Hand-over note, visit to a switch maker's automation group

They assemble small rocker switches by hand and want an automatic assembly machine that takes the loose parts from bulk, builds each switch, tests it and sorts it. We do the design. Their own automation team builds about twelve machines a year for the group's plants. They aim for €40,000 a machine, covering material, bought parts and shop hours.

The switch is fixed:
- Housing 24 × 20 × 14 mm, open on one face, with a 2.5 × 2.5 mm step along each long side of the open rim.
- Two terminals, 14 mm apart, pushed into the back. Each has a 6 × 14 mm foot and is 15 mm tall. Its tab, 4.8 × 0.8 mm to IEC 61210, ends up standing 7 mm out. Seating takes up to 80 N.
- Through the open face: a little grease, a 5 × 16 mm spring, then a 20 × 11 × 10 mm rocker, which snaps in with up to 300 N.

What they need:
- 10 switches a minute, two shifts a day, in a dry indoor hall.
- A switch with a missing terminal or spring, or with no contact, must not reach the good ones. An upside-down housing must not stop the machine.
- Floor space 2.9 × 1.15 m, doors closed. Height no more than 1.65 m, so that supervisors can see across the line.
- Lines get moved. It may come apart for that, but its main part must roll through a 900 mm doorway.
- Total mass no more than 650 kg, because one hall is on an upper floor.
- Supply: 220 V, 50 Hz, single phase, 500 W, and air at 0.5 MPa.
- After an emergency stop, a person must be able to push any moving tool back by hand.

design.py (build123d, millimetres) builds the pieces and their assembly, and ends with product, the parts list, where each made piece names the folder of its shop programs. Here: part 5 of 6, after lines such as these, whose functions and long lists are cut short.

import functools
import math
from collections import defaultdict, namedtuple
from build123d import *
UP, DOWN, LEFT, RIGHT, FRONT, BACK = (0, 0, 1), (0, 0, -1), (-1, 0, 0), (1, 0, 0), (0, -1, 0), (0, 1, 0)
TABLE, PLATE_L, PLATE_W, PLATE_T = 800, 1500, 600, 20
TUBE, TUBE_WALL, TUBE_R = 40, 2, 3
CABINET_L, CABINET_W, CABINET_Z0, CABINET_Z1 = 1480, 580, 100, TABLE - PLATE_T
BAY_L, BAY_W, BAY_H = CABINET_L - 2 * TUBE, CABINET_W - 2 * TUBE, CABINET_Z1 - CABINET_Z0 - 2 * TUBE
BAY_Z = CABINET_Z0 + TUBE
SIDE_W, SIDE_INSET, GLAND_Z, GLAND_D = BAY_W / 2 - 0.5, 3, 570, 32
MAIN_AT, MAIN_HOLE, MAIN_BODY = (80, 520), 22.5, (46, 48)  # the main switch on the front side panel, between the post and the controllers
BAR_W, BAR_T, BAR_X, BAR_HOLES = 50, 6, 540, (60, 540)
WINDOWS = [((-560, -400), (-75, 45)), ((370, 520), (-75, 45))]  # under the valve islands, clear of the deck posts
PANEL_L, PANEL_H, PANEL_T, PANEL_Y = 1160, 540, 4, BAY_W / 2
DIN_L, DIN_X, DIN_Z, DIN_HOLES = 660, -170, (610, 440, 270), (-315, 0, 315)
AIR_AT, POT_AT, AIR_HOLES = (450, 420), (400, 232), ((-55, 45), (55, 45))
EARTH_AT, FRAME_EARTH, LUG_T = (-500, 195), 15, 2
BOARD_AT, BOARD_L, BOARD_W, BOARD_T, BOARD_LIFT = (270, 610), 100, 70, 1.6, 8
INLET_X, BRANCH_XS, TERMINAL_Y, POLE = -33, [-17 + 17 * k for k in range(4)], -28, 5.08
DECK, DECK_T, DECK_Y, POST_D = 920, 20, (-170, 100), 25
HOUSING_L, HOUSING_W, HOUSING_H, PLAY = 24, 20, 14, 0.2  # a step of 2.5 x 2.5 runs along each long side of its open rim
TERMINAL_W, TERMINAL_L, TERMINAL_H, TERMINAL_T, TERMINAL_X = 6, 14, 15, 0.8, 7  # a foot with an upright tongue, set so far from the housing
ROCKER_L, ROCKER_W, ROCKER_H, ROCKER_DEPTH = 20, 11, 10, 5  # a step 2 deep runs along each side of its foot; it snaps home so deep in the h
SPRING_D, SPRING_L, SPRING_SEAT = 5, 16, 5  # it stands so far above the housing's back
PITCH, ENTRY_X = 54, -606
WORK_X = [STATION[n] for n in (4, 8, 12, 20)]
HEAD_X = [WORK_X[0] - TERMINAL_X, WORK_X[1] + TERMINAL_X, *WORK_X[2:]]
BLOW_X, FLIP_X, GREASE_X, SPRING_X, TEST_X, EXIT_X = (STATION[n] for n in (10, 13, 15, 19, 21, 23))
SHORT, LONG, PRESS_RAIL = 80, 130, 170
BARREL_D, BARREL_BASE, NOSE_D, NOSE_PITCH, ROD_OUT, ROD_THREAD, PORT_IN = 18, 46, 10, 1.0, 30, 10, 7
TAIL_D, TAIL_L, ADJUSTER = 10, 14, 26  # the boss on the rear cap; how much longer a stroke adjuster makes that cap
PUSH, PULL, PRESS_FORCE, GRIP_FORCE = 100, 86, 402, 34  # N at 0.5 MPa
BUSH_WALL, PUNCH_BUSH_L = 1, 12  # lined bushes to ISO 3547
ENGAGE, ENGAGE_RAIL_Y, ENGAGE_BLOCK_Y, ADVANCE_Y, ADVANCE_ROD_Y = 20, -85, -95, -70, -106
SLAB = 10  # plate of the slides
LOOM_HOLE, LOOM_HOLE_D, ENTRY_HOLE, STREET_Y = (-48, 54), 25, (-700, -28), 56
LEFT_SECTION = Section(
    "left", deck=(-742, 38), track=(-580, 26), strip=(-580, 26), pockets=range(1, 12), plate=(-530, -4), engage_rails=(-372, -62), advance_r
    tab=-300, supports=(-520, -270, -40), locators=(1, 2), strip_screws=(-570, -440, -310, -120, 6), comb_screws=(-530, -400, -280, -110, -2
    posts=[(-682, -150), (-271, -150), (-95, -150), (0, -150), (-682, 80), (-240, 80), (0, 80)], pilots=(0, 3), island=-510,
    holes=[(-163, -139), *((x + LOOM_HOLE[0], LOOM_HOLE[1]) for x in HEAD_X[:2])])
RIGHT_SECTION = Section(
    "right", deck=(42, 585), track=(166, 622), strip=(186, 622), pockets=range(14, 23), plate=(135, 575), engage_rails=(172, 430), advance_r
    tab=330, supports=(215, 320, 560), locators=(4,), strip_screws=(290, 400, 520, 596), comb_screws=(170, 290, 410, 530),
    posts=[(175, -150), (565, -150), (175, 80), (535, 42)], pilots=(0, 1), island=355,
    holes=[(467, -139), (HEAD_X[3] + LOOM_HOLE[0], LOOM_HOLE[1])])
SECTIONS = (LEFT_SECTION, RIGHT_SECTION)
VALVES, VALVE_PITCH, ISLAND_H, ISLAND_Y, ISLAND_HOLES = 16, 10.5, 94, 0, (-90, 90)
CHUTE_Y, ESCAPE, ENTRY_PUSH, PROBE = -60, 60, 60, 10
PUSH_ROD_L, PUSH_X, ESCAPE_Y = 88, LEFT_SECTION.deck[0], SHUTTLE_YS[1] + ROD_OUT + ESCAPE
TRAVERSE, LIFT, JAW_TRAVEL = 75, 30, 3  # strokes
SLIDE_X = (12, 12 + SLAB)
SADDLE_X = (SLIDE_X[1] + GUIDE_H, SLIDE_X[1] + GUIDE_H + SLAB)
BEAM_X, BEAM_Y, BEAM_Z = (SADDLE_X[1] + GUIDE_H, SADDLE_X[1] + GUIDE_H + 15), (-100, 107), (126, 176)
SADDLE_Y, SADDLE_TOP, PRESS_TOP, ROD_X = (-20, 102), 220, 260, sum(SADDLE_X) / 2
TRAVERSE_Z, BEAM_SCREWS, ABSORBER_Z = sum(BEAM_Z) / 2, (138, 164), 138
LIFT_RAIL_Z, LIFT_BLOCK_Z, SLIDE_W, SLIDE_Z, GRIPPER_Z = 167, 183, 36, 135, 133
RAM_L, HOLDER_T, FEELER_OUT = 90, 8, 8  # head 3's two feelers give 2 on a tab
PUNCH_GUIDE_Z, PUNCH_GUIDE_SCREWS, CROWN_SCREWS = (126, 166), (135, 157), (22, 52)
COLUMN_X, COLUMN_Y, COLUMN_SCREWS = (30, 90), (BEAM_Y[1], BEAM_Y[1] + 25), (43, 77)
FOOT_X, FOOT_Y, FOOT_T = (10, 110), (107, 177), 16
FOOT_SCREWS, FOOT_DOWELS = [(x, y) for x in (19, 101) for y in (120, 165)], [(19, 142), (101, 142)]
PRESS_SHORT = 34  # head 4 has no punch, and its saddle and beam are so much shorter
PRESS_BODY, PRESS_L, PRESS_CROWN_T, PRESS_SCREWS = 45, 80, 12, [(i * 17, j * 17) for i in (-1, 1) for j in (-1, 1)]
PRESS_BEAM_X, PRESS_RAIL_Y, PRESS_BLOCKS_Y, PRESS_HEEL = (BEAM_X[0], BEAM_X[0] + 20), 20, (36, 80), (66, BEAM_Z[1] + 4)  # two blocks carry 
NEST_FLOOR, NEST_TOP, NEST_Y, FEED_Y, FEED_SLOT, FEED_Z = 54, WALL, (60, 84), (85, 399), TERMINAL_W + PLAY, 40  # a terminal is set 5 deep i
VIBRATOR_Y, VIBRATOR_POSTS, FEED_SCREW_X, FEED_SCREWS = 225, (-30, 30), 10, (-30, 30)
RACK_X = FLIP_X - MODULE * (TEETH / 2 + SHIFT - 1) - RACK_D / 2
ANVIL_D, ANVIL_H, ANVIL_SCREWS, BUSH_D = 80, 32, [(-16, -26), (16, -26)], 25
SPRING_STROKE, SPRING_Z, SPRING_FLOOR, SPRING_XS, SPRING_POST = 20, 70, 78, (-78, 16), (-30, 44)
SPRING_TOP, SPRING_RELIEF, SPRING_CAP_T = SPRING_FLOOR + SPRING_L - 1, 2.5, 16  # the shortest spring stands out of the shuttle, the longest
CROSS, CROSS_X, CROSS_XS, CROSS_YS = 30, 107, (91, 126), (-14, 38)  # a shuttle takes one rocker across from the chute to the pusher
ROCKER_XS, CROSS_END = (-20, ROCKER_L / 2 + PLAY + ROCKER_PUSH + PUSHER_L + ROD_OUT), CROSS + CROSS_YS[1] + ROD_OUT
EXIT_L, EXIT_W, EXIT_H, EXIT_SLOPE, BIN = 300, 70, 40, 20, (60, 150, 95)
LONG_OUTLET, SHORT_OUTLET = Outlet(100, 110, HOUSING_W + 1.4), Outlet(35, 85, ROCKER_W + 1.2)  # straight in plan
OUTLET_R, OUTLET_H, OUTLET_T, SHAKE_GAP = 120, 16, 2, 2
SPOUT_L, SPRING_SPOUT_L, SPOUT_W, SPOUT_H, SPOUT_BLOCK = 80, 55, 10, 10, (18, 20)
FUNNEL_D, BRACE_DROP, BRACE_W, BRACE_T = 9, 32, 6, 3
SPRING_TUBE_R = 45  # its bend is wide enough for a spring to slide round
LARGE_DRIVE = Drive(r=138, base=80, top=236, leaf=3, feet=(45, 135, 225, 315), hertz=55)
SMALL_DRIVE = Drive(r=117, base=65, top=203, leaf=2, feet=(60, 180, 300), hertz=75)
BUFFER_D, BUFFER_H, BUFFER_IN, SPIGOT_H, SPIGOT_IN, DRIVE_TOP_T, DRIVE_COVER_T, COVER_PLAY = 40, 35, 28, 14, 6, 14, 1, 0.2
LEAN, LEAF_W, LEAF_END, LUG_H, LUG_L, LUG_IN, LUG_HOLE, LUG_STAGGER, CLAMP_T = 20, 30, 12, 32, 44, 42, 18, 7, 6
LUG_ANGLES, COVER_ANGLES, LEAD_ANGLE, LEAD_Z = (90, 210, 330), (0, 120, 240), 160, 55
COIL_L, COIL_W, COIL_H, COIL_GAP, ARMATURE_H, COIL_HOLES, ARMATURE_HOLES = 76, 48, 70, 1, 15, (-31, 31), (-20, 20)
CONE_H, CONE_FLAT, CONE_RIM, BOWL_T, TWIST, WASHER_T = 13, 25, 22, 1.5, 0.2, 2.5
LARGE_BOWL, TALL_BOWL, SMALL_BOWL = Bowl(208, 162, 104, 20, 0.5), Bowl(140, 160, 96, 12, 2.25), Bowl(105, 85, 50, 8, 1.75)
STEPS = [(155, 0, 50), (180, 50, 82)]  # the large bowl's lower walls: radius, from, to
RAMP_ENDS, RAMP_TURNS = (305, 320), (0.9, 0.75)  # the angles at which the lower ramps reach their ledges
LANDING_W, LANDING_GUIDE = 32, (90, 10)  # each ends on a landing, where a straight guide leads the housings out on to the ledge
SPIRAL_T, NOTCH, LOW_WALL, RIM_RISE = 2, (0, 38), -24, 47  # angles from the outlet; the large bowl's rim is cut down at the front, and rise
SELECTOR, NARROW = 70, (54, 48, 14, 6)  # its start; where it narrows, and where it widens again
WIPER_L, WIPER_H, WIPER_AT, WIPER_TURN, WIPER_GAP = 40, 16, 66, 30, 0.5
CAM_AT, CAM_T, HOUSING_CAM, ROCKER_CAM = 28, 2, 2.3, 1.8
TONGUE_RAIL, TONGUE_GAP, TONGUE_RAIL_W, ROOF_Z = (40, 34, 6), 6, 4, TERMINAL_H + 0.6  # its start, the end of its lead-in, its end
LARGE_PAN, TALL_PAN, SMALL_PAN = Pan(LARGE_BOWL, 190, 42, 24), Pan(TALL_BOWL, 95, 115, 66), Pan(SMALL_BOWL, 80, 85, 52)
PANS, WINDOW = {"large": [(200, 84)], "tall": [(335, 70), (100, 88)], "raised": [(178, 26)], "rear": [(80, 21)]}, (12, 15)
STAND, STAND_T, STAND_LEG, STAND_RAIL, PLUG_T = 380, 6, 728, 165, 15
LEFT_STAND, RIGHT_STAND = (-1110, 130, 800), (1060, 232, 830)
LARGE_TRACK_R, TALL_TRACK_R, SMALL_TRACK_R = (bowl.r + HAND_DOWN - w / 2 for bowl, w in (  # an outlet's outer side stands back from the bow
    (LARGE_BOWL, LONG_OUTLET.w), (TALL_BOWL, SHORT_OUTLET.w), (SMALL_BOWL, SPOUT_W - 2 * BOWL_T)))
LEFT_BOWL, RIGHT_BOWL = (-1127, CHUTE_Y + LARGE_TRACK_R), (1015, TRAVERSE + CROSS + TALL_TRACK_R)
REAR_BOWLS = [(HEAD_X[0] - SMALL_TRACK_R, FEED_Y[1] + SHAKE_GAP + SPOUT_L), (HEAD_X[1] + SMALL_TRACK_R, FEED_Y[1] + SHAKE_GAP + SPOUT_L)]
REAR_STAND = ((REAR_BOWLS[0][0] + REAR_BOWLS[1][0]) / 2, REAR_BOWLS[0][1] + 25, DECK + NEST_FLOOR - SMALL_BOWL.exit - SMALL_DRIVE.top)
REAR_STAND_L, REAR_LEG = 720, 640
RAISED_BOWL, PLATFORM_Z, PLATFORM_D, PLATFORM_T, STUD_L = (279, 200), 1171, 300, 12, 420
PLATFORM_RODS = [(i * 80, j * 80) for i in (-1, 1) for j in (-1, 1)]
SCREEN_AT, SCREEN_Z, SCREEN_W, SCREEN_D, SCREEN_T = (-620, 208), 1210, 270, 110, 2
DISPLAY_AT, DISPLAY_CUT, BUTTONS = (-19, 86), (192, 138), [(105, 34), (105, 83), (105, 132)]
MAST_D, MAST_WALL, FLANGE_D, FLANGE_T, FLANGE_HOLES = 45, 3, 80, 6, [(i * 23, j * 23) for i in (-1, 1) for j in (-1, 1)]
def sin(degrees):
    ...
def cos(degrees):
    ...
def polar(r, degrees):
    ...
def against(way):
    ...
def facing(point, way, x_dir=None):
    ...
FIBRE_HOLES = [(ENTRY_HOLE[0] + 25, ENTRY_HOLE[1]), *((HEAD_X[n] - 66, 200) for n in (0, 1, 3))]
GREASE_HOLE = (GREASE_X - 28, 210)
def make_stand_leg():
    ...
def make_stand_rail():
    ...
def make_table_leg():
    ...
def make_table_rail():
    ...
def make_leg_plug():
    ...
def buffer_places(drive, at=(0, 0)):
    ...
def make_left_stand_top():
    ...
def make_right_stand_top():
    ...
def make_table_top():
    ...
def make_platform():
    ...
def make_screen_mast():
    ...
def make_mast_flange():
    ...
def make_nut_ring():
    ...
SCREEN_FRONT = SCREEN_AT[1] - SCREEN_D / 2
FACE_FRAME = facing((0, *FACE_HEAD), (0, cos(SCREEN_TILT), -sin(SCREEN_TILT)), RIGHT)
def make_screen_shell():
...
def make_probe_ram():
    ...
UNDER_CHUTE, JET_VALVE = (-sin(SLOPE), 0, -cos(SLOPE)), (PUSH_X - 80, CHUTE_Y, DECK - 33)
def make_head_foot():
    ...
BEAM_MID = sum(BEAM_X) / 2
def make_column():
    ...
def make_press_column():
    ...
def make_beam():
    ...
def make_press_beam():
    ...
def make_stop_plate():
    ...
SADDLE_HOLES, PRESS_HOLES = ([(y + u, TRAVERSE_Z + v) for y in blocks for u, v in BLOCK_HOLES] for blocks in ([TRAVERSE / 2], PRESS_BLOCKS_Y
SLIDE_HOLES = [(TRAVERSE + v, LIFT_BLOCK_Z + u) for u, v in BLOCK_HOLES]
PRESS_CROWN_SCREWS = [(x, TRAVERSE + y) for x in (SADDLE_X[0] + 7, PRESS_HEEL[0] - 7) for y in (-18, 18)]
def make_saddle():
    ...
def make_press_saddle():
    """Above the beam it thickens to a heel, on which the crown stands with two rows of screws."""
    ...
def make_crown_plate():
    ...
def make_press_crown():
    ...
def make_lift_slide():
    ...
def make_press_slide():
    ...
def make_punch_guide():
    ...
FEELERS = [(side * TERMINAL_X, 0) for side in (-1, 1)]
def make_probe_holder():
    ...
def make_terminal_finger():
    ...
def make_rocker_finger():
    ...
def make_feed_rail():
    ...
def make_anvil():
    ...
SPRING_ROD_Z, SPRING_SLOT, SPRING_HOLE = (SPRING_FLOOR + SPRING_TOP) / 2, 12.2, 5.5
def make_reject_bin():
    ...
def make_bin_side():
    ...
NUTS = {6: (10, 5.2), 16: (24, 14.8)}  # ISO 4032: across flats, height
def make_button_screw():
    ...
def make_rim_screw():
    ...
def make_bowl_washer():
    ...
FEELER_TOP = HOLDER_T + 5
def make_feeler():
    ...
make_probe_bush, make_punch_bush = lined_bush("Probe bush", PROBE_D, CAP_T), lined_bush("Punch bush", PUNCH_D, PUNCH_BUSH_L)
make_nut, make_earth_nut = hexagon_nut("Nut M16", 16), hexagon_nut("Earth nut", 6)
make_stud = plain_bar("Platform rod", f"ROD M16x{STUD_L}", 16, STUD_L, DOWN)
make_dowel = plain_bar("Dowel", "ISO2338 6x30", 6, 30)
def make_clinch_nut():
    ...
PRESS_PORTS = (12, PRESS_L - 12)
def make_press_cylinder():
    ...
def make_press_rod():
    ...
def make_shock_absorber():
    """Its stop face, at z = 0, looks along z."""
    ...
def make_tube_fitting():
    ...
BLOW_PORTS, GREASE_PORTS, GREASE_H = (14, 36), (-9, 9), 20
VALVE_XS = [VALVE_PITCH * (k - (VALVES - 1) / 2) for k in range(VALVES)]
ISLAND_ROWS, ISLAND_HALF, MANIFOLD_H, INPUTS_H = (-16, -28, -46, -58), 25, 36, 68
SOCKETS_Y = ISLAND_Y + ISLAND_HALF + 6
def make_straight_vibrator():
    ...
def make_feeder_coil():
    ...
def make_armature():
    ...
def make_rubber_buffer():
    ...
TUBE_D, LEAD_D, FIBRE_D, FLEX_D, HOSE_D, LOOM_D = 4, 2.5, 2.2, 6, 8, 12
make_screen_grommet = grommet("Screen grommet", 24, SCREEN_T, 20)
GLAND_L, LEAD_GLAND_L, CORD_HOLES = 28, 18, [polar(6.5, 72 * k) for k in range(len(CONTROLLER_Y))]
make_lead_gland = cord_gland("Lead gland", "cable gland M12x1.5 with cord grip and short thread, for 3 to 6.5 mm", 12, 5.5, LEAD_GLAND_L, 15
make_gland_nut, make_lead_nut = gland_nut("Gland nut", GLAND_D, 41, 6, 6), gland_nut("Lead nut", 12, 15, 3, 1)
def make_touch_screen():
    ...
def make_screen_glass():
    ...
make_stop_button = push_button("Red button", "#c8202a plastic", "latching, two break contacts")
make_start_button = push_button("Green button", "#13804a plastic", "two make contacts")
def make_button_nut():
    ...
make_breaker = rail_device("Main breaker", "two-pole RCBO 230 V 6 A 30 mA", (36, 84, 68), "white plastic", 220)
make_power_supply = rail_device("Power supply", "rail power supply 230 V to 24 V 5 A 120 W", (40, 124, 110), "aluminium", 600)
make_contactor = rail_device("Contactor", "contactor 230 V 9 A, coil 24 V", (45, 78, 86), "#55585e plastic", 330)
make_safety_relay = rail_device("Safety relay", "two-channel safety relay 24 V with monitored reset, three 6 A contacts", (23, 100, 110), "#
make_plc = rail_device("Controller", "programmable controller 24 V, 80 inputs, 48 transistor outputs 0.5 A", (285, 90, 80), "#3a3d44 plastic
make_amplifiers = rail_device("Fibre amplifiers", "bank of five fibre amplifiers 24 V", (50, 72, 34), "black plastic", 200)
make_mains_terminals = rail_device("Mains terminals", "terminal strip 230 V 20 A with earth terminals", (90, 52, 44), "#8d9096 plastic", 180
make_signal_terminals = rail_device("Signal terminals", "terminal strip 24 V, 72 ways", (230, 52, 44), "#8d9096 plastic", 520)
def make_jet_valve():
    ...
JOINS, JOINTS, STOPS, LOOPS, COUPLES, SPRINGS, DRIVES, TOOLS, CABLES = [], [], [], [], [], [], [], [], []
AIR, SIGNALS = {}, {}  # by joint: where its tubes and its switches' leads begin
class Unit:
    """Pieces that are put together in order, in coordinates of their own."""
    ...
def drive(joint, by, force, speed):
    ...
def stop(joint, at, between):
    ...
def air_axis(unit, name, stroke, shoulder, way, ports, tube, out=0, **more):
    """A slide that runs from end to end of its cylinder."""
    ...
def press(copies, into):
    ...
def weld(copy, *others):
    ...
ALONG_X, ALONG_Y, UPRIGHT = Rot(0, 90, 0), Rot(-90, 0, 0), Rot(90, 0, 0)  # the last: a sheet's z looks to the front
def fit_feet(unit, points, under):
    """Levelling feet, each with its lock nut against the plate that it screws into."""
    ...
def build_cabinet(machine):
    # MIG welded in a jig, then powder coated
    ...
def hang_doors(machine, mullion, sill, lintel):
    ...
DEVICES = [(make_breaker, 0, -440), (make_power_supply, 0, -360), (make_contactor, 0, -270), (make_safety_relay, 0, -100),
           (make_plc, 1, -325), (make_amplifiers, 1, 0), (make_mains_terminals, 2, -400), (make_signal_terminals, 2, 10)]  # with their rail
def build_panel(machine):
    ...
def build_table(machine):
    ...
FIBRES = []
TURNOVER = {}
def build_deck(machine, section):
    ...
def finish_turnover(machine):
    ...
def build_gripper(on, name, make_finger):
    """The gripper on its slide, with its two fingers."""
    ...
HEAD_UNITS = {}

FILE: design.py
def build_head(machine, number, picks=True, tamps=True, presses=False, forward=0):
    name, traverse, lift, tamper = (f"head {number}{part}" for part in ("", " traverse", " lift", " tamper"))
    head = machine.aside(name, Pos(HEAD_X[number - 1], 0, DECK))
    head.put(make_press_column if presses else make_column)
    foot = head.put(make_head_foot, Pos(0, 0, TABLE - DECK), DOWN)
    head.screws(8, 25, [(x, sum(COLUMN_Y) / 2, TABLE - DECK + 8.5) for x in COLUMN_SCREWS], DOWN)
    press(head.put_all(make_dowel, [Pos(x, y, TABLE - DECK + FOOT_T - 30) for x, y in FOOT_DOWELS], DOWN), foot)
    head.put(make_press_beam if presses else make_beam, way=FRONT)
    m, beam_x, rail, rail_y, blocks = (8, PRESS_BEAM_X, PRESS_RAIL, PRESS_RAIL_Y, PRESS_BLOCKS_Y) if presses else (6, BEAM_X, LONG, 0, [TRAVERSE / 2])
    head.screws(m, 35 - 5 * presses, [(sum(beam_x) / 2, COLUMN_Y[1] - m - 0.5, z) for z in BEAM_SCREWS], BACK)
    head.rail(rail, facing((BEAM_X[0], rail_y, TRAVERSE_Z), LEFT, BACK))
    on = head.at(Pos(0, -forward, 0), traverse)
    HEAD_UNITS[number] = (head, on)
    for y in blocks[::-1]:
        on.carriage(rail, facing((BEAM_X[0], y, TRAVERSE_Z), LEFT, BACK), LEFT)
    bench = on.aside(traverse)
    plate = bench.put(make_press_saddle if presses else make_saddle)
    if tamps:
        guide = bench.put(make_punch_guide, way=LEFT)
        press([bench.put(make_punch_bush, Pos(0, 0, z), way) for z, way in ((PUNCH_GUIDE_Z[0], DOWN), (PUNCH_GUIDE_Z[1] - PUNCH_BUSH_L, UP))], guide)
        bench.screws(4, 16, [(SADDLE_X[1] - 4.5, 0, z) for z in PUNCH_GUIDE_SCREWS], RIGHT)
    on.take(bench, LEFT)
    on.screws(3, 10, [(SADDLE_X[0] + 3.5, y, z) for y, z in (PRESS_HOLES if presses else SADDLE_HOLES)], LEFT)
    front = head.at(Pos(0, PRESS_SHORT * presses, 0))
    front.put(make_stop_plate, way=FRONT)
    front.screws(6, 20, [(BEAM_MID, BEAM_Y[0] - SLAB + 6.5, z) for z in BEAM_SCREWS], FRONT)
    absorber = front.put(make_shock_absorber, facing((ROD_X, SADDLE_Y[0] - TRAVERSE, ABSORBER_Z), BACK), FRONT)
    shoulder = (ROD_X, COLUMN_Y[1], TRAVERSE_Z)
    head.joint(traverse, "slide", shoulder, FRONT, (-forward, TRAVERSE - forward))
    stop(traverse, -forward, head.cylinder(traverse, TRAVERSE, shoulder, FRONT, UP, RIGHT, forward, speed=300))
    stop(traverse, TRAVERSE - forward, (plate, absorber))
    if picks:
        on.rail(SHORT, facing((SADDLE_X[0], TRAVERSE, LIFT_RAIL_Z), LEFT, UP))
        slide_of = on.at(body=lift)
        slide_of.carriage(SHORT, facing((SADDLE_X[0], TRAVERSE, LIFT_BLOCK_Z), LEFT, UP))
        slide_of.put(make_press_slide if presses else make_lift_slide, way=LEFT)
        slide_of.screws(3, 10, [(SLIDE_X[0] + 3.5, y, z) for y, z in SLIDE_HOLES], LEFT)
        build_gripper(slide_of, name, make_rocker_finger if presses else make_terminal_finger)
    if presses:
        top = PRESS_TOP + PRESS_CROWN_T
        on.put(make_press_crown, Pos(0, 0, PRESS_TOP))
        on.screws(6, 25, level(PRESS_CROWN_SCREWS, top), UP)
        on.joint(lift, "slide", (0, TRAVERSE, top), DOWN, (0, LIFT))
        pair_of = on.step([on.copy(make_press_cylinder, Pos(0, TRAVERSE, top)), on.copy(make_press_rod, Pos(0, TRAVERSE, top), lift)], UP)
        on.screws(5, 90, level(shifted(PRESS_SCREWS, (0, TRAVERSE)), top + PRESS_L), UP)
        on.throttles(lift, [(PRESS_BODY / 2, TRAVERSE, top + z) for z in PRESS_PORTS], RIGHT, BACK)
        SIGNALS[lift] = [on.end((x, TRAVERSE + PRESS_BODY / 2, top + 40), BACK) for x in (-6, 6)]
        drive(lift, pair_of, PRESS_FORCE, 100)
        stop(lift, 0, pair_of)
        stop(lift, LIFT, pair_of)
    else:
        top = SADDLE_TOP + SLAB
        on.put(make_crown_plate, Pos(0, 0, SADDLE_TOP))
        on.screws(5, 20, [(ROD_X, y, top) for y in CROWN_SCREWS], UP)
        if picks:
            air_axis(on, lift, LIFT, (0, TRAVERSE, top), DOWN, BACK, LEFT, speed=250, adjuster=ADJUSTER)
        # The crown's screws are tightened last, with the punch down in its bushes, which sets the cylinder in line with them
        air_axis(on, tamper, LIFT, (0, 0, top), DOWN, RIGHT, BACK, speed=250, adjuster=ADJUSTER * picks, keyed=not picks)
        tool = on.at(body=tamper)
        tool.put(make_punch if picks else make_probe_ram, facing((0, 0, top - ROD_OUT), DOWN), DOWN)
        if not picks:
            end = tool.at(Pos(0, 0, top - ROD_OUT - RAM_L - HOLDER_T))
            bench = end.aside("feelers")
            holder = bench.put(make_probe_holder)
            bench.put_all(make_feeler, [Pos(*p, 0) for p in FEELERS], DOWN, travel=30)
            end.take(bench, DOWN)
            end.screws(4, 16, [(0, 0, 0)], DOWN)
            AIR["feelers"], SIGNALS["feelers"] = [None, None], [end.end((*p, FEELER_TOP), UP) for p in FEELERS]
            TOOLS.append({"on": holder, "at": end.point((0, 0, -FEELER_OUT)), "payload_kg": 0.05})
    machine.take(head, **({"path": [[0, 0, 60], [-30, 0, 0], [0, 0, 400]]} if presses else {"travel": 400}))
    machine.at(Pos(HEAD_X[number - 1], 0, TABLE)).screws(6, 30, level(FOOT_SCREWS, FOOT_T), UP, singly=True)


def build_feed_rails(machine):
    for x in HEAD_X[:2]:
        on = machine.at(Pos(x, 0, DECK))
        on.put(make_straight_vibrator, Pos(0, VIBRATOR_Y, -DECK_T), BACK)
        on.screws(8, 25, [(side, VIBRATOR_Y, 10 - DECK_T) for side in VIBRATOR_POSTS], UP)
        on.put(make_feed_rail, way=BACK)
        on.screws(4, 25, [(FEED_SCREW_X, VIBRATOR_Y + y, NEST_TOP) for y in FEED_SCREWS], UP)


def build_bin(machine):
    box = machine.aside("bin", Pos(EXIT_X + 7, -55, TABLE))
    pan = box.put(make_reject_bin)
    weld(pan, *(box.put(make_bin_side, facing((i * BIN[0] / 2, 0, 0), (i, 0, 0), (0, i, 0)), (i, 0, 0)) for i in (-1, 1)))
    machine.take(box, FRONT, travel=250)
    JOINS.append([pan, "Top plate-1", "rests"])


def build_screen(machine):
    mast = machine.aside("mast", Pos(*SCREEN_AT, 0))
    tube = mast.put(make_screen_mast, Pos(0, 0, TABLE + FLANGE_T))
    weld(tube, mast.put(make_mast_flange, Pos(0, 0, TABLE), DOWN), mast.put(make_mast_flange, Pos(0, 0, SCREEN_Z - FLANGE_T)))
    machine.take(mast)
    machine.screws(5, 16, level(shifted(FLANGE_HOLES, SCREEN_AT), TABLE + FLANGE_T), UP, singly=True)
    box = machine.aside("screen box", Pos(SCREEN_AT[0], SCREEN_FRONT, SCREEN_Z))
    shell = box.put(make_screen_shell, FACE_FRAME)
    for i, make in ((-1, make_screen_left_side), (1, make_screen_right_side)):
        wall = box.aside(make.name.lower())
        side = weld(wall.put(make, facing((i * SCREEN_W / 2, 0, 0), (-i, 0, 0), (0, -i, 0))), shell)
        nuts = wall.put_all(make_clinch_nut, [facing((x, SCREEN_D - SCREEN_T, z), FRONT) for x, z in BACK_HOLES if i * x > 0], FRONT, travel=10)
        JOINS.extend([nut, side, "press"] for nut in nuts)
        box.take(wall, (i, 0, 0))
    weld(shell, box.put(make_nut_ring, Pos(0, SCREEN_D / 2, SCREEN_T), BACK))
    JOINS.append([box.put(make_screen_grommet, facing((0, SCREEN_D / 2, 0), DOWN), DOWN), shell, "snap"])
    face = box.at(FACE_FRAME)
    screen, glass = face.step([face.copy(make, Pos(*DISPLAY_AT, 0)) for make in (make_touch_screen, make_screen_glass)], DOWN)
    JOINS.extend([[screen, shell, "snap"], [glass, screen, "glue"]])
    face.put_all(make_stop_button, [Pos(*p, 0) for p in BUTTONS[:2]], DOWN)
    face.put(make_start_button, Pos(*BUTTONS[2], 0), DOWN)
    face.put_all(make_button_nut, [Pos(*p, SCREEN_T) for p in BUTTONS], travel=28)
    box.put(make_screen_back, Pos(0, SCREEN_D + SCREEN_T, 0) * UPRIGHT, BACK)
    box.screw_in(make_button_screw, [(x, SCREEN_D + SCREEN_T, z) for x, z in BACK_HOLES], BACK)
    machine.take(box)
    machine.screws(5, 16, level(shifted(FLANGE_HOLES, SCREEN_AT), SCREEN_Z - FLANGE_T), DOWN, singly=True)


def build_stand(machine, name, where, way, length, make_top, make_leg, leg_l, make_long):
    """A welded stand of square tube, on levelling feet."""
    stand = machine.aside(name, Pos(*where) * Pos(0, 0, -STAND_T))
    x, y, heights = (length - TUBE) / 2, (STAND - TUBE) / 2, (-TUBE / 2, STAND_RAIL + STAND_T - where[2])
    top, legs = stand.put(make_top), {}
    for i in (-1, 1):
        for j in (-1, 1):
            legs[i, j] = weld(stand.put(make_leg, Pos(i * x, j * y, -leg_l), DOWN), top)
    for z in heights:
        for k in (-1, 1):
            weld(stand.put(make_stand_rail, Pos(k * x, TUBE / 2 - y, z) * ALONG_Y, (k, 0, 0)), legs[k, -1], legs[k, 1])
            weld(stand.put(make_long, Pos(TUBE / 2 - x, k * y, z) * ALONG_X, (0, k, 0)), legs[-1, k], legs[1, k])
    for (i, j), leg in legs.items():
        weld(stand.put(make_leg_plug, Pos(i * x, j * y, -leg_l - PLUG_T), DOWN), leg)
    fit_feet(stand.at(Pos(0, 0, STAND_T - where[2])), [(i * x, j * y) for i, j in legs], where[2] - STAND_T - leg_l - PLUG_T)
    machine.take(stand, way)


def build_platform(machine):
    on, nut = machine.at(Pos(*RAISED_BOWL, 0)), NUTS[16][1]
    on.put_all(make_stud, [Pos(x, y, CABINET_Z1 + STUD_L) for x, y in PLATFORM_RODS])
    for z in (TABLE, PLATFORM_Z - nut):
        on.put_all(make_nut, [Pos(x, y, z) for x, y in PLATFORM_RODS])
    on.put(make_platform, Pos(0, 0, PLATFORM_Z))
    on.put_all(make_nut, [Pos(x, y, PLATFORM_Z + PLATFORM_T) for x, y in PLATFORM_RODS])


DRIVE_PIECES = {LARGE_DRIVE: (make_large_drive_base, make_large_drive_top, make_large_leaf_spring, make_large_drive_cover),
                SMALL_DRIVE: (make_small_drive_base, make_small_drive_top, make_small_leaf_spring, make_small_drive_cover)}
PAN_PIECES = {LARGE_PAN: (make_large_pan_floor, make_large_pan_wall), TALL_PAN: (make_tall_pan_floor, make_tall_pan_wall), SMALL_PAN: (make_small_pan_floor, make_small_pan_wall)}
TRACK_RS, FEEDERS = {LARGE_BOWL: LARGE_TRACK_R, TALL_BOWL: TALL_TRACK_R, SMALL_BOWL: SMALL_TRACK_R}, {}


def fit_tooling(bowl_of, bowl, hand, part_h, wall, make_selector, make_cam):
    """The selector with its wiper, and its cam or tongue rail."""
    def plate(z):
        return Pos(0, 0, z) if hand > 0 else Pos(0, 0, z + SPIRAL_T) * Rot(0, 180, 0)
    ledge_of = weld(bowl_of.put(make_selector, plate(bowl.exit - SPIRAL_T)), wall)
    if make_cam:
        weld(bowl_of.put(make_cam, Rot(0, 0, 270 - hand * CAM_AT) * Pos(0, 0, bowl.exit)), ledge_of)
    if make_selector is make_terminal_selector:
        bench = bowl_of.aside(f"{bowl_of.name} rail")
        roof = bench.put(make_rail_roof, plate(bowl.exit + ROOF_Z))
        weld(bench.put(make_tongue_rail, plate(bowl.exit + ROOF_Z - SPIRAL_T), DOWN), roof)
        bowl_of.take(bench)
        weld(roof, wall)
    blade = facing((bowl.r, 0, bowl.exit + part_h + WIPER_GAP + WIPER_H / 2), (-cos(WIPER_TURN), -hand * sin(WIPER_TURN), 0), (-sin(WIPER_TURN), hand * cos(WIPER_TURN), 0))
    weld(bowl_of.put(make_wiper_blade, Rot(0, 0, 270 - hand * WIPER_AT) * blade), wall)


def build_bowl(bowl_of, pan, pans, hand, part_h, make_floor, make_wall, make_spiral, make_selector, make_cam=None):
    """TIG welded, polished inside and painted outside."""
    bowl, floor = pan.bowl, bowl_of.put(make_floor)
    if bowl is LARGE_BOWL:
        under = floor
        for (r, z0, z1), top, end, make_step, make_ramp, make_ledge in zip(STEPS, RAMP_TOPS, RAMP_ENDS, (make_lower_step_wall, make_upper_step_wall), (make_lower_ramp, make_middle_ramp), (make_lower_ledge, make_upper_ledge)):
            wall, landing = weld(bowl_of.put(make_step, Pos(0, 0, z0)), under), bowl_of.at(Rot(0, 0, end + 0.1))
            weld(bowl_of.put(make_ramp, Pos(0, 0, top) * Rot(0, 0, end - 270)), wall)
            under = weld(landing.put(make_ledge, Pos(0, 0, z1)), wall)
            weld(landing.put(make_landing_guide, facing((r - LANDING_W, LANDING_GUIDE[0] / 2, top + LANDING_GUIDE[1] / 2), RIGHT, BACK)), under)
        wall = weld(bowl_of.put(make_wall, Pos(0, 0, STEPS[1][2])), under)
        weld(bowl_of.put(make_outlet_guide, Pos(0, 0, bowl.exit - OUTLET_T)), wall)
    else:
        wall = weld(bowl_of.put(make_wall), floor)
    weld(bowl_of.put(make_spiral, Pos(0, 0, bowl.exit) * Rot(0, 0, -hand * SELECTOR)), wall)
    fit_tooling(bowl_of, bowl, hand, part_h, wall, make_selector, make_cam)
    for angle, z in pans:
        side, (make_pan_floor, make_pan_wall) = bowl_of.at(Rot(0, 0, angle) * Pos(pan.off, 0, z)), PAN_PIECES[pan]
        weld(side.put(make_pan_wall, way=RIGHT), wall, weld(side.put(make_pan_floor, way=DOWN), wall))
    outlet = bowl_of.at(Pos(0, -TRACK_RS[bowl], bowl.exit) * Rot(0, 0, 90 - 90 * hand) * Pos(0.5, 0, 0))
    if bowl is SMALL_BOWL:
        springs = part_h == SPRING_D
        spout = weld(outlet.put(make_spring_spout if springs else make_spout, facing((0, 0, -BOWL_T), RIGHT, BACK), RIGHT), wall)
        if springs:
            nozzle = outlet.at(facing((SPRING_SPOUT_L, 0, SPRING_HOLE / 2), RIGHT, BACK))
            socket = weld(nozzle.put(make_spout_block), spout)
            under = Rot(0, 0, 270 + math.degrees(math.atan2(*BRACE_AT))) * Pos(0, BRACE_T / 2, bowl.exit) * UPRIGHT
            weld(bowl_of.put(make_spout_brace, under, DOWN), wall, socket)
            nozzle.screw_in(make_tube_fitting, [(0, 0, SPOUT_BLOCK[1])], UP)
    else:
        w, make_strip, make_side = (LONG_OUTLET.w, make_long_outlet_floor, make_long_outlet_side) if bowl is LARGE_BOWL else (SHORT_OUTLET.w, make_short_outlet_floor, make_short_outlet_side)
        strip = weld(outlet.put(make_strip, Rot(180, 0, 0), RIGHT), wall)
        for y in (-w / 2, w / 2 + BOWL_T):
            weld(outlet.put(make_side, Pos(0, y, 0) * UPRIGHT, RIGHT), strip)

def build_feeder(machine, name, at, height, drive_of, hand, turn, under_t, pan, pans, part_h, bowl_pieces):
    """A drive on its buffers, and its bowl, whose outlet is turned by turn."""
    place, (make_base, make_top, make_leaf, make_cover) = Pos(*at, height), DRIVE_PIECES[drive_of]
    unit, seat = machine.aside(f"{name} drive", place), coil_seat(drive_of)
    unit.put(make_base, Pos(0, 0, BUFFER_H))
    unit.put_all(make_rubber_buffer, [Pos(x, y, 0) for x, y in buffer_places(drive_of)], DOWN)
    coil = unit.put(make_feeder_coil, Pos(0, 0, seat))
    unit.screws(6, 20, [(x, 0, seat + 8) for x in COIL_HOLES], UP)
    leaves, lean = [], -hand  # a leaf's top leans against the feed, so that the bowl throws the parts up and forward
    for angle in LUG_ANGLES:
        lug = unit.at(leaf_frame(drive_of, angle, lean))
        leaves.append(lug.put(make_leaf))
        SPRINGS.append({"copy": leaves[-1], "from": ["frame", lug.point((0, 0, 0))], "to": [name, unit.at(leaf_frame(drive_of, angle, lean, True)).point((0, 0, 0))]})
        lug.put(make_leaf_clamp, Pos(0, 0, drive_of.leaf))
        lug.screws(8, 20, [(0, 0, drive_of.leaf + CLAMP_T)], UP)
    moving = unit.joint(name, "hinge", (0, 0, drive_of.top), UP, (-TWIST, TWIST), flexes=leaves[0])
    top = moving.aside(f"{name} top", Pos(0, 0, drive_of.top))
    top.put(make_top)
    armature = top.put(make_armature, Pos(0, 0, -DRIVE_TOP_T - ARMATURE_H), DOWN)
    top.screws(6, 20, [(x, 0, 6.5 - DRIVE_TOP_T - ARMATURE_H) for x in ARMATURE_HOLES], DOWN)
    unit.take(top)
    for angle in LUG_ANGLES:
        lug = moving.at(leaf_frame(drive_of, angle, lean, True))
        lug.put(make_leaf_clamp, Pos(0, 0, drive_of.leaf))
        lug.screws(8, 20, [(0, 0, drive_of.leaf + CLAMP_T)], UP)
    DRIVES.append({"joint": name, "by": [coil, armature], "rated": 4, "peak": 8, "speed": round(2 * math.pi * drive_of.hertz * TWIST)})
    cover, out = unit.aside(f"{name} cover", Pos(0, 0, drive_of.base)), (*polar(1, LEAD_ANGLE), 0)
    cover.put(make_cover)
    hole = cover.at(facing((*polar(drive_of.r - SPIGOT_IN, LEAD_ANGLE), LEAD_Z), out, UP))
    hole.put(make_lead_gland, Pos(0, 0, DRIVE_COVER_T))
    hole.put(make_lead_nut, Pos(0, 0, -0.25), DOWN, travel=20)
    unit.take(cover)
    for angle in COVER_ANGLES:
        unit.screw_in(make_button_screw, [(*polar(drive_of.r - SPIGOT_IN + DRIVE_COVER_T, angle), drive_of.base + SPIGOT_H / 2)], (*polar(1, angle), 0))
    machine.take(unit)
    machine.screws(8, 16 if under_t < 10 else 20, level(buffer_places(drive_of, at), height - under_t), DOWN, singly=True)
    on = machine.at(place * Pos(0, 0, drive_of.top), name)
    on.put(make_bowl_spacer)
    bowl_of = on.aside(f"{name} weldment", Rot(0, 0, turn))
    build_bowl(bowl_of, pan, pans, hand, part_h, *bowl_pieces)
    on.take(bowl_of)
    on.put(make_bowl_washer, Pos(0, 0, CONE_H + BOWL_T))
    on.screws(10, 30, [(0, 0, CONE_H + BOWL_T + WASHER_T)], UP)
    if drive_of is LARGE_DRIVE:
        on.screw_in(make_rim_screw, level(rim_screws(drive_of), BOWL_T), UP)
    FEEDERS[name] = (machine.at(place), drive_of)


def build_machine():
    machine = Unit("machine")
    door_frame = build_cabinet(machine)
    build_panel(machine)
    hang_doors(machine, *door_frame)
    build_table(machine)
    build_deck(machine, LEFT_SECTION)
    anvil = machine.at(Pos(HEAD_X[2], 0, DECK))
    build_deck(machine, RIGHT_SECTION)
    TURNOVER["anvil"] = anvil.put(make_anvil, path=[[0, -72, 0], [5, 0, 0], [0, 0, 150]])
    anvil.screws(5, 35, level(ANVIL_SCREWS, ANVIL_H - 6), UP)
    finish_turnover(machine)
    build_head(machine, 1)
    build_head(machine, 2)
    build_head(machine, 3, picks=False, forward=TRAVERSE)
    build_head(machine, 4, tamps=False, presses=True)
    build_feed_rails(machine)
    build_screen(machine)
    build_platform(machine)
    build_bin(machine)
    machine.put(make_jet_valve, Pos(*JET_VALVE), FRONT)
    build_stand(machine, "left stand", LEFT_STAND, LEFT, STAND, make_left_stand_top, make_stand_leg, STAND_LEG, make_stand_rail)
    build_stand(machine, "right stand", RIGHT_STAND, RIGHT, STAND, make_right_stand_top, make_stand_leg, STAND_LEG, make_stand_rail)
    build_stand(machine, "rear table", REAR_STAND, BACK, REAR_STAND_L, make_table_top, make_table_leg, REAR_LEG, make_table_rail)
    small, rear = (make_small_bowl_floor, make_small_bowl_wall, make_small_spiral), (make_small_bowl_floor, make_rear_bowl_wall, make_rear_spiral)
    large = (make_large_bowl_floor, make_large_bowl_wall, make_upper_ramp, make_housing_selector, make_housing_cam)
    tall = (make_tall_bowl_floor, make_tall_bowl_wall, make_tall_spiral, make_rocker_selector, make_rocker_cam)
    build_feeder(machine, "housing bowl", LEFT_BOWL, LEFT_STAND[2], LARGE_DRIVE, 1, 0, STAND_T, LARGE_PAN, PANS["large"], HOUSING_H, large)
    build_feeder(machine, "first terminal bowl", REAR_BOWLS[0], REAR_STAND[2], SMALL_DRIVE, -1, 90, STAND_T, SMALL_PAN, PANS["rear"], TERMINAL_H, (*rear, make_terminal_selector))
    build_feeder(machine, "second terminal bowl", REAR_BOWLS[1], REAR_STAND[2], SMALL_DRIVE, 1, -90, STAND_T, SMALL_PAN, PANS["raised"], TERMINAL_H, (*small, make_terminal_selector))
    build_feeder(machine, "spring bowl", RAISED_BOWL, PLATFORM_Z + PLATFORM_T, SMALL_DRIVE, 1, 0, PLATFORM_T, SMALL_PAN, PANS["raised"], SPRING_D, (*small, make_spring_selector))
    build_feeder(machine, "rocker bowl", RIGHT_BOWL, RIGHT_STAND[2], LARGE_DRIVE, -1, 0, STAND_T, TALL_PAN, PANS["tall"], ROCKER_H, tall)
    return machine


# ---------------------------------------------------------------- tubes and cables

RUBBER, AIR_BLUE, WIRE_GREY, EARTH = "black rubber", "#2a62b8 plastic", "#8d9096 plastic", "#9db82a plastic"
STREET_Z, ATTIC, LANE_Y, REAR_LANE = 860, 725, PANEL_Y - 32, 299  # where the runs lie: under the decks, under the top plate, on the panel, behind the cabinet
VALVE_ORDER = {
    LEFT_SECTION.island: ["head 1 lift", "head 1 tamper", "head 1 gripper", "locator 1", "head 1 traverse", "left engage", "left advance", "head 2 lift",
                          "head 2 tamper", "head 2 gripper", "locator 2", "head 2 traverse", "blow-off", "entry pusher", "probe", "escapement"],
    RIGHT_SECTION.island: ["head 4 lift", "head 4 gripper", "locator 4", "rack", "right advance", "head 4 traverse", "rocker pusher", "reject trap",
                           "head 3 traverse", "head 3 tamper", "feelers", "grease", "test", "rocker shuttle", "right engage", "spring shuttle"]}


def via(x, y, z, way=None, body="frame"):
    return [body, [x, y, z], way]


def turned_back(end):
    return [end[0], end[1], against(end[2])]


def headed(stops):
    """Gives each stop that has no direction the mean of the ways in and out."""
    points = [Vector(*stop_at[1]) for stop_at in stops]
    legs = [(b - a).normalized() for a, b in zip(points, points[1:])]
    means = [legs[0], *(a + b for a, b in zip(legs, legs[1:])), legs[-1]]
    return [(body, point, (Vector(*way) if way else mean).normalized()) for (body, _, way), point, mean in zip(stops, points, means)]


def cable(d, stops, finish=RUBBER, seat=0, pitch=None, shared=slice(1, -1)):
    """seat: its place in a bundle, from 0 in the middle, over the stops that are shared."""
    through = headed(stops)
    before = through[shared.start][2]
    across = Plane((0, 0, 0), z_dir=before).x_dir
    ring = 0 if seat == 0 else 1 if seat < 7 else 2
    u, v = polar(ring * (pitch or d), seat * 60 / max(ring, 1))
    for k in range(len(through))[shared]:
        body, point, way = through[k]
        across, before = across - (way + before) * (across.dot(way) / (1.001 + way.dot(before))), way
        through[k] = (body, point + across * u + way.cross(across) * v, way)
    CABLES.append({"d": d, "finish": finish, "through": [[body, [round(c, 2) for c in point], [round(c, 3) for c in way]] for body, point, way in through]})


def street(x, way):
    return via(x, STREET_Y, STREET_Z, way)


def loom(trunk, ways_in):
    """Takes each joint's two tubes and two switch leads along a trunk to its valve. ways_in: by joint, each line's own stops before the trunk."""
    seat = 0
    for joint, own in ways_in.items():
        island = next(x for x, order in VALVE_ORDER.items() if joint in order)
        x, side = island + VALVE_XS[VALVE_ORDER[island].index(joint)], -trunk[-1][2][0]
        for k, start in enumerate(AIR[joint] + SIGNALS.get(joint, [])):
            if own[k] is not None:
                z = DECK - DECK_T + ISLAND_ROWS[k]
                tail = [via(x + side * (STREET_Y - SOCKETS_Y), STREET_Y, z, (-side, 0, 0)), via(x, SOCKETS_Y, z, FRONT)]
                cable(TUBE_D if k < 2 else LEAD_D, [start, *own[k], *trunk, *tail], seat=seat, pitch=TUBE_D, shared=slice(1 + len(own[k]), -2))
                seat += 1


def through_deck(x, y):
    return [via(x, y, DECK + 8, DOWN), via(x, y, DECK - DECK_T, DOWN)]


def over_rear_edge(x, way):
    edge = DECK_Y[1]
    return [via(x, edge + 26, DECK - 8, DOWN), via(x, edge - 12, STREET_Z + 6, FRONT), street(x + 34 * way[0], way)]


def lay_head(number, head, saddle_of):
    """The moving tools hang on one loom, which drops through the deck under the middle of their travel."""
    name, x, way = f"head {number}", HEAD_X[number - 1], RIGHT if number == 3 else LEFT
    fixed, moving = lambda *p: [head.end(p[:3], *p[3:])], lambda *p: [saddle_of.end(p[:3], *p[3:])]
    if number == 4:  # behind the column, clear of the rocker's shuttle
        beside = [head.end((66, 166, 30), DOWN), head.end((106, 140, -40)), head.end((106, 104, STREET_Z - DECK), FRONT), via(x + 72, 76, STREET_Z, LEFT), street(x + 20, LEFT)]
        right = {f"{name} traverse": [fixed(82, 152, 134, DOWN), fixed(84, 226, 134, DOWN), fixed(54, 158, 96), fixed(56, 210, 96)]}
    else:
        beside = [head.end((106, 150, 10)), head.end((106, 108, STREET_Z - DECK), FRONT), head.end((106, 88, STREET_Z - DECK), FRONT), street(x + 106 + 34 * way[0], way)]
        right = {f"{name} traverse": [fixed(104, 160, 120), fixed(100, 222, 130), fixed(72, 158, 84), fixed(62, 210, 90)]}
    if number == 3:
        hang, crossing = moving(92, 70, 215, DOWN) + fixed(108, 100, 80), moving(-22, 34, 282, BACK) + moving(40, 66, 268)
        right[f"{name} tamper"] = [moving(56, 48, 246) + hang, moving(52, 52, 286) + hang, crossing + hang, crossing + hang]
        tool = saddle_of.at(body=f"{name} tamper")
        right["feelers"] = [None, None, *([tool.end((side * 10, 9, 121), BACK), *moving(side * 4, 50, 116, BACK), *fixed(10, 84, 100), *fixed(16, 136, 70, BACK), *fixed(70, 154, 44)] for side in (-1, 1))]
        return loom(beside, right)
    arch, drop = moving(-56, 92, 205, DOWN), [*through_deck(x + LOOM_HOLE[0], LOOM_HOLE[1]), street(x + LOOM_HOLE[0] - 38, LEFT)]
    if number == 4:
        sweep_right = fixed(116, 70, 180, DOWN) + fixed(106, 134, 116) + fixed(72, 160, 76)
        right[f"{name} lift"] = [moving(62, 116, 280) + moving(108, 100, 250) + sweep_right, moving(56, 116, 330) + moving(112, 100, 262) + sweep_right, None, None]
        left = {f"{name} lift": [None, None, moving(-30, 112, 306) + moving(-54, 96, 262) + arch, moving(-24, 117, 310) + moving(-57, 98, 264) + arch]}
    else:
        left = {f"{name} lift": [moving(-47, 92, 222) + moving(-52, 91, 196, DOWN), moving(-54, 92, 288) + arch, moving(-20, 48, 256) + moving(-50, 78, 228) + arch, moving(-20, 48, 276) + moving(-52, 82, 240) + arch],
                f"{name} tamper": [moving(-6, 40, 242, LEFT) + moving(-48, 74, 232) + moving(-56, 88, 200, DOWN), moving(-6, 40, 326, LEFT) + moving(-50, 86, 300) + moving(-60, 92, 205, DOWN),
                                   moving(-44, 44, 250) + moving(-58, 92, 205, DOWN), moving(-46, 50, 268) + moving(-58, 95, 205, DOWN)]}
    loom(drop, {**left, f"{name} gripper": [[], []]})
    loom(beside, right)


def lay_stations():
    for number in (1, 2, 4):
        x = WORK_X[number - 1]
        leads = [via(x - 28, 18, 872, BACK)]
        loom([street(x - 56, LEFT)], {f"locator {number}": [[via(x - 10, 48, 884)], [via(x - 10, 48, 838)], leads, leads]})
    for section, way in ((LEFT_SECTION, LEFT), (RIGHT_SECTION, RIGHT)):
        x, hole, gap = section.supports[1], section.holes[0], HEAD_X[1] - 44 if way == LEFT else HEAD_X[3] + 38
        leads = [via(x + 27, 78, DECK + 26, BACK), via(x + 8, 116, DECK + 20)]
        loom(over_rear_edge(x - 12, way), {f"{section.name} engage": [[via(x - 17, 80, DECK + 34, BACK)], [], leads, leads]})
        arcs = [[via(hole[0] + side * reach, ADVANCE_ROD_Y - 24, DECK + high, (-side, -0.6, 0), f"{section.name} engage")] for reach, high in ((24, 88), (20, 80)) for side in (-1, 1)]
        loom([*through_deck(*hole), via(gap, -80, STREET_Z), via(gap, 16, STREET_Z, BACK), street(gap - 40, LEFT)], {f"{section.name} advance": arcs})
    behind, arc = [via(ENTRY_X + 34, 30, DECK + 95), via(ENTRY_X + 46, 104, DECK + 40)], [via(ENTRY_X + 44, 112, DECK + 44)]
    loom(over_rear_edge(ENTRY_X + 46, RIGHT), {"probe": [behind, [via(ENTRY_X + 24, -8, DECK + 160)] + behind] + [[via(ENTRY_X - 26, -36, DECK + z, BACK)] + behind for z in (146, 152)],
                                               "escapement": [arc, [via(ENTRY_X + 48, 146, DECK + 44)], [via(ENTRY_X + 24, 104, DECK + 18)], [via(ENTRY_X + 22, 146, DECK + 18)]]})
    over, under = [via(ENTRY_HOLE[0] - 14, -18, DECK + 58)], [via(PUSH_X - 6, -24, DECK + 22, RIGHT)]
    loom([*through_deck(*ENTRY_HOLE), via(ENTRY_HOLE[0] + 24, 20, STREET_Z), street(ENTRY_HOLE[0] + 80, RIGHT)], {"entry pusher": [over, [via(PUSH_X - 20, -20, DECK + 72)] + over, under, under]})
    x = SPRING_X + SPRING_XS[0] - 66
    loom(over_rear_edge(x, RIGHT), {"spring shuttle": [[via(x + dx, 46, DECK + z, (-0.3, 1, 0)), via(x + 2, 112, DECK + 50)] for dx, z in ((44, 128), (6 - ADJUSTER, 128), (40, 122), (12, 122))]})
    x, cross_x = HEAD_X[3] + ROCKER_XS[1], HEAD_X[3] + CROSS_X
    round_post = [via(HEAD_X[3] + 130, 84, STREET_Z, LEFT), via(HEAD_X[3] + 62, 76, STREET_Z, LEFT), street(HEAD_X[3] + 10, LEFT)]
    loom(round_post, {"rocker pusher": [[via(x + 16, 44, DECK + 56, DOWN), via(x + 26, 60, 900, DOWN), via(x - 10, 84, 868)], [via(x + 170, 44, DECK + 48), via(x + 70, 66, 886), via(x - 10, 84, 864)],
                                        [via(x + 22, 80, 900), via(x - 10, 90, 872)], [via(x + 100, 80, 910), via(x - 10, 92, 868)]],
                      "rocker shuttle": [[via(cross_x + dx, y, DECK, DOWN), via(cross_x + 46, 130, 872)] for dx, y in ((20, 176), (22, 226 + ADJUSTER), (6, 190), (8, 216))],
                      "reject trap": [[via(EXIT_X + 6, 84, 892, DOWN)], [via(EXIT_X + 6, 110, 892)], [via(EXIT_X + 8, 86, 892, DOWN)], [via(EXIT_X + 8, 108, 890)]]})
    loom([via(RACK_X + 200, -80, ATTIC), via(HEAD_X[3] - 20, 0, ATTIC), via(WINDOWS[1][0][1] - 14, 30, TABLE, UP), street(HEAD_X[3], LEFT)], {"rack": [[]] * 4})
    x = BLOW_X + 24
    loom([via(x, 118, DECK + 120, DOWN), *over_rear_edge(x, LEFT)], {"blow-off": [[via(x + dx, 26, DECK + 238, BACK, "left engage")] for dx in (-8, 10)]})
    loom(over_rear_edge(GREASE_X + 28, RIGHT), {"grease": [[via(GREASE_X + x + 18, 84, DECK + 64)] for x in GREASE_PORTS]})
    loom([via(LOOM_HOLE[0] + HEAD_X[3] + 26, 46, DECK + 26), *through_deck(LOOM_HOLE[0] + HEAD_X[3] + 7, LOOM_HOLE[1] - 4), street(HEAD_X[3] + LOOM_HOLE[0] - 20, LEFT)],
         {"test": [None, None, *([via(x - 10, 46, DECK + z - 3, LEFT)] for x, _, z in CONTACTS)]})


def terminal(make, side, dx=0):
    """Where a wire leaves the upper (1) or lower (-1) terminals of a unit on the back panel."""
    row, x = next((row, x) for device, row, x in DEVICES if device is make)
    return via(x + dx, LANE_Y, DIN_Z[row] + side * make.size[1] / 2, (0, 0, side))


def on_panel(d, start, end, lane, finish=WIRE_GREY, y=LANE_Y):
    """From one terminal to another, along a level lane."""
    way = math.copysign(1, end[1][0] - start[1][0])
    reach = min(3 * d + 12, abs(end[1][0] - start[1][0]) / 2 - 1)
    cable(d, [start, via(start[1][0] + way * reach, y, lane, (way, 0, 0)), via(end[1][0] - way * reach, y, lane, (way, 0, 0)), turned_back(end)], finish)


def from_attic(x, y, end):
    """Down through the top plate, along under it, and down in front of the panel to a terminal."""
    (u, _, z), way = end[1], math.copysign(1, end[1][0] - x)
    return [via(x, y, TABLE + 4, DOWN), via(x, y, CABINET_Z1 - 4, DOWN), via(x + way * 55, (y + 110) / 2, ATTIC - 10), via(u - way * 20, 100, ATTIC - 130), via(u, 130, z + 110), turned_back(end)]


def lay_panel():
    upper, middle, lower = DIN_Z[0] + 95, (DIN_Z[0] + DIN_Z[1]) / 2 - 10, (DIN_Z[1] + DIN_Z[2]) / 2 - 10
    inlet, branches = (via(BOARD_AT[0] + INLET_X, PANEL_Y - PANEL_T - 14, BOARD_AT[1] + TERMINAL_Y - 5, DOWN),
                       [via(BOARD_AT[0] + x, PANEL_Y - PANEL_T - 14, BOARD_AT[1] + TERMINAL_Y - 5, DOWN) for x in BRANCH_XS])
    wall, gland_y = CABINET_L / 2, (BAY_W - SIDE_W) / 2
    air_in, air_out = (via(AIR_AT[0] + side * 60, LANE_Y, AIR_AT[1] + 8, (side, 0, 0)) for side in (1, -1))

    def entering(y, out, z):
        x = wall + out
        return [via(x + 8, 700, z, FRONT), via(x + 8, y + 140, z, FRONT), via(x + 4, y + 50, 120, UP), via(x, y, GLAND_Z - 50, UP), via(x - 44, y, GLAND_Z, LEFT), via(wall - 24, y, GLAND_Z, LEFT)]
    main_y, under = -gland_y - MAIN_AT[0], BAY_Z + MAIN_AT[1] - MAIN_BODY[1] / 2  # the main switch takes both its cords from below
    cable(9, [*entering(gland_y, 72, 4.5), via(wall - 110, 130, 300, DOWN), via(wall - 220, 140, BAY_Z, LEFT), via(-460, 120, BAY_Z, LEFT), via(-630, -20, BAY_Z, FRONT),
              via(48 - wall, main_y, 340, UP), via(48 - wall, main_y, under, UP)])
    cable(9, [via(28 - wall, main_y, under, DOWN), via(28 - wall, main_y, 340, DOWN), via(-660, -20, BAY_Z, BACK), via(-480, 170, BAY_Z, RIGHT), turned_back(terminal(make_mains_terminals, -1, 15))])
    cable(HOSE_D, [*entering(-gland_y, 48, 4), via(wall - 90, 60, 500, BACK), turned_back(air_in)], AIR_BLUE)
    cable(4, [terminal(make_mains_terminals, -1, -35), via(EARTH_AT[0] + 18, PANEL_Y - PANEL_T - 3, EARTH_AT[1], LEFT)], EARTH)
    cable(4, [terminal(make_mains_terminals, -1, -25), via(-470, LANE_Y + 12, BAY_Z + FRAME_EARTH + 2), via(18 - BAR_X, PANEL_Y - 3, BAY_Z + FRAME_EARTH, LEFT)], EARTH)
    cable(7, [terminal(make_mains_terminals, 1, -30), via(-500, LANE_Y, 390, UP), via(-500, LANE_Y, upper - 45, UP), via(-470, LANE_Y, upper - 15, RIGHT), turned_back(terminal(make_breaker, 1))])
    on_panel(FLEX_D, terminal(make_breaker, -1, 8), terminal(make_power_supply, -1), middle + 8, RUBBER)
    on_panel(FLEX_D, terminal(make_breaker, -1, -8), terminal(make_contactor, -1), middle, RUBBER)
    cable(FLEX_D, [terminal(make_power_supply, 1), via(-330, LANE_Y, upper, RIGHT), via(130, LANE_Y, upper, RIGHT), via(170, LANE_Y, 600, DOWN), via(205, LANE_Y + 8, 540, RIGHT), turned_back(inlet)], WIRE_GREY)
    on_panel(4, branches[0], terminal(make_plc, 1, 120), middle)
    on_panel(4, branches[3], terminal(make_safety_relay, -1, 6), middle + 12)
    for branch, dx in zip(branches[1:3], (105, 95)):
        cable(4, [branch, via(branch[1][0] - 10, LANE_Y, lower + 60, DOWN), via(220, LANE_Y, lower, LEFT), via(150, LANE_Y, lower, LEFT), turned_back(terminal(make_signal_terminals, 1, dx))], WIRE_GREY)
    on_panel(4, terminal(make_safety_relay, 1, -6), terminal(make_contactor, 1, 16), upper - 16)
    for d, dx in ((FLEX_D, -8), (4, -1)):  # the red buttons' two channels; the green button's reset
        cable(d, [terminal(make_safety_relay, -1, dx), turned_back(terminal(make_signal_terminals, 1, dx - 102))], WIRE_GREY)
    on_panel(LOOM_D, terminal(make_plc, -1), terminal(make_signal_terminals, 1, -85), lower + 2)
    cable(FLEX_D, [terminal(make_amplifiers, -1), turned_back(terminal(make_signal_terminals, 1, -10))], WIRE_GREY)
    cable(4, [via(AIR_AT[0] - 30, LANE_Y, AIR_AT[1] - 20, DOWN), via(330, LANE_Y, lower - 12, LEFT), via(135, LANE_Y, lower - 12, LEFT), turned_back(terminal(make_signal_terminals, 1, 85))], WIRE_GREY)

    def from_island(x):
        return [via(x, ISLAND_Y + 19, DECK - DECK_T - INPUTS_H, DOWN), via(x, ISLAND_Y + 19, CABINET_Z1 - 4, DOWN)]
    to_air = [via(AIR_AT[0] - 130, 150, AIR_AT[1] + 40), turned_back(air_out)]
    for section, dx in zip(SECTIONS, (-60, 60)):
        x, end = section.island + 45, terminal(make_signal_terminals, 1, dx)
        cable(LOOM_D, [*from_island(x), via(x - math.copysign(70, x), 50, ATTIC - 30), via(end[1][0] + math.copysign(50, x), 100, 540), via(end[1][0], 150, 390), turned_back(end)], WIRE_GREY)
        cable(HOSE_D, [*from_island(x + 25), via(x + 25 - math.copysign(70, x), 40, ATTIC - 50), via(200, 90, 540), *to_air], AIR_BLUE)

    # Fibres, the air jet on the housing chute, grease and springs
    (at_entry, *at_nests, at_spring, at_rocker), amplifier = FIBRES, [terminal(make_amplifiers, 1, dx) for dx in range(-20, 21, 10)]
    down_entry = through_deck(ENTRY_HOLE[0] + 9, ENTRY_HOLE[1] - 6)
    cable(FIBRE_D, [at_entry, via(ENTRY_X - 24, -12, DECK + 96, LEFT), *down_entry, *from_attic(*FIBRE_HOLES[0], amplifier[0])])
    for start, hole, end in zip((*at_nests, at_rocker), FIBRE_HOLES[1:], amplifier[1:]):
        x, y, z = start[1]
        aside = [via(x - 12, y + 22, z - 4, BACK)] if start is at_rocker else [via(x - 11, y - 11, z - 1, LEFT), via(x - 22, y + 4, z - 3, BACK), via(x - 26, y + 50, z - 8, BACK)]
        cable(FIBRE_D, [start, *aside, via(hole[0] + 10, hole[1] - 20, DECK - 20), *from_attic(*hole, end)])
    x, y = HEAD_X[3] + LOOM_HOLE[0] - 7, LOOM_HOLE[1] + 4
    cable(FIBRE_D, [at_spring, via(x, y - 2, DECK + 46, DOWN), *through_deck(x, y), via(x + 30, 40, TABLE + 40), *from_attic(x + 36, 10, amplifier[4])])
    x, z = PUSH_X, DECK
    cable(TUBE_D, [AIR["jet"][0], via(x - 154, CHUTE_Y, z + 40, DOWN), *(via(JET_VALVE[0] + end, *JET_VALVE[1:], RIGHT) for end in (-20, 20)), via(x - 28, CHUTE_Y + 8, z - 8), via(x + 14, CHUTE_Y + 20, z + 22, RIGHT), *through_deck(ENTRY_HOLE[0] - 4, ENTRY_HOLE[1] - 10),
                   via(x + 130, CHUTE_Y + 10, TABLE + 44, RIGHT), *from_attic(WINDOWS[0][0][0] + 14, CHUTE_Y + 10, air_out)[:3], via(200, 80, 550), *to_air])
    pot = via(POT_AT[0], PANEL_Y - PANEL_T - 40, POT_AT[1] + 70, UP)
    cable(TUBE_D, [AIR["grease line"], via(GREASE_X - 26, 90, DECK + 74), via(GREASE_HOLE[0], 180, DECK), *from_attic(*GREASE_HOLE, pot)], "clear")
    cable(TUBE_D, [air_out, via(AIR_AT[0] - 90, LANE_Y - 8, AIR_AT[1] - 30, DOWN), via(POT_AT[0] - 20, *pot[1][1:], DOWN)], AIR_BLUE)
    mouth = (RAISED_BOWL[0] + SPRING_SPOUT_L + SPOUT_BLOCK[1] + 18.5, RAISED_BOWL[1] - SMALL_TRACK_R, PLATFORM_Z + PLATFORM_T + SMALL_DRIVE.top + SMALL_BOWL.exit + SPRING_HOLE / 2)
    socket = (SPRING_X - SPRING_STROKE, 0, DECK + SPRING_TOP + SPRING_CAP_T + 18)
    arc = [via(mouth[0] + SPRING_TUBE_R * sin(a), mouth[1], mouth[2] - SPRING_TUBE_R * (1 - cos(a)), (cos(a), 0, -sin(a))) for a in (55, 110)]
    cable(HOSE_D, [via(*mouth, RIGHT, "spring bowl"), *arc, via(mouth[0] + 6, 52, PLATFORM_Z + 40), via(*socket, DOWN)], "clear")

    # Screen and buttons, down the mast
    face = Unit("face", Pos(SCREEN_AT[0], SCREEN_FRONT, SCREEN_Z) * FACE_FRAME)
    starts = [face.end((*DISPLAY_AT, 30), UP), *(face.end((*p, 28), UP) for p in BUTTONS)]
    for seat, start in enumerate(starts):
        bend = via((start[1][0] + SCREEN_AT[0]) / 2, SCREEN_AT[1] + 28, (start[1][2] + SCREEN_Z) / 2 + 10)
        cable(4 if seat else 7, [start, bend, via(*SCREEN_AT, SCREEN_Z + 4, DOWN), *from_attic(*SCREEN_AT, terminal(make_signal_terminals, 1, -45 + 8 * seat))], WIRE_GREY, seat, 6, slice(2, -1))


def wound(name, sweep):
    """A coil's lead: out through the cover, and round it by sweep."""
    unit, drive_of = FEEDERS[name]
    r, z, count = drive_of.r - SPIGOT_IN + DRIVE_COVER_T, drive_of.base + LEAD_Z, math.ceil(sweep / 60)
    out = (*polar(1, LEAD_ANGLE), 0)
    stops = [unit.end((-24, 4, max(z, coil_seat(drive_of) + 24)), LEFT), *(unit.end((*polar(r + reach, LEAD_ANGLE), z), out) for reach in (-8, LEAD_GLAND_L)),
             unit.end((*polar(r + LEAD_GLAND_L + 18, LEAD_ANGLE + 9), z), (*polar(1, LEAD_ANGLE + 104), 0))]
    for k in range(count + 1):
        angle = LEAD_ANGLE + 45 + sweep * k / count
        stops.append(unit.end((*polar(r + FLEX_D / 2 + 1, angle), z - 4 - 26 * k / count), (*polar(1, angle + 90), -0.04)))
    return stops
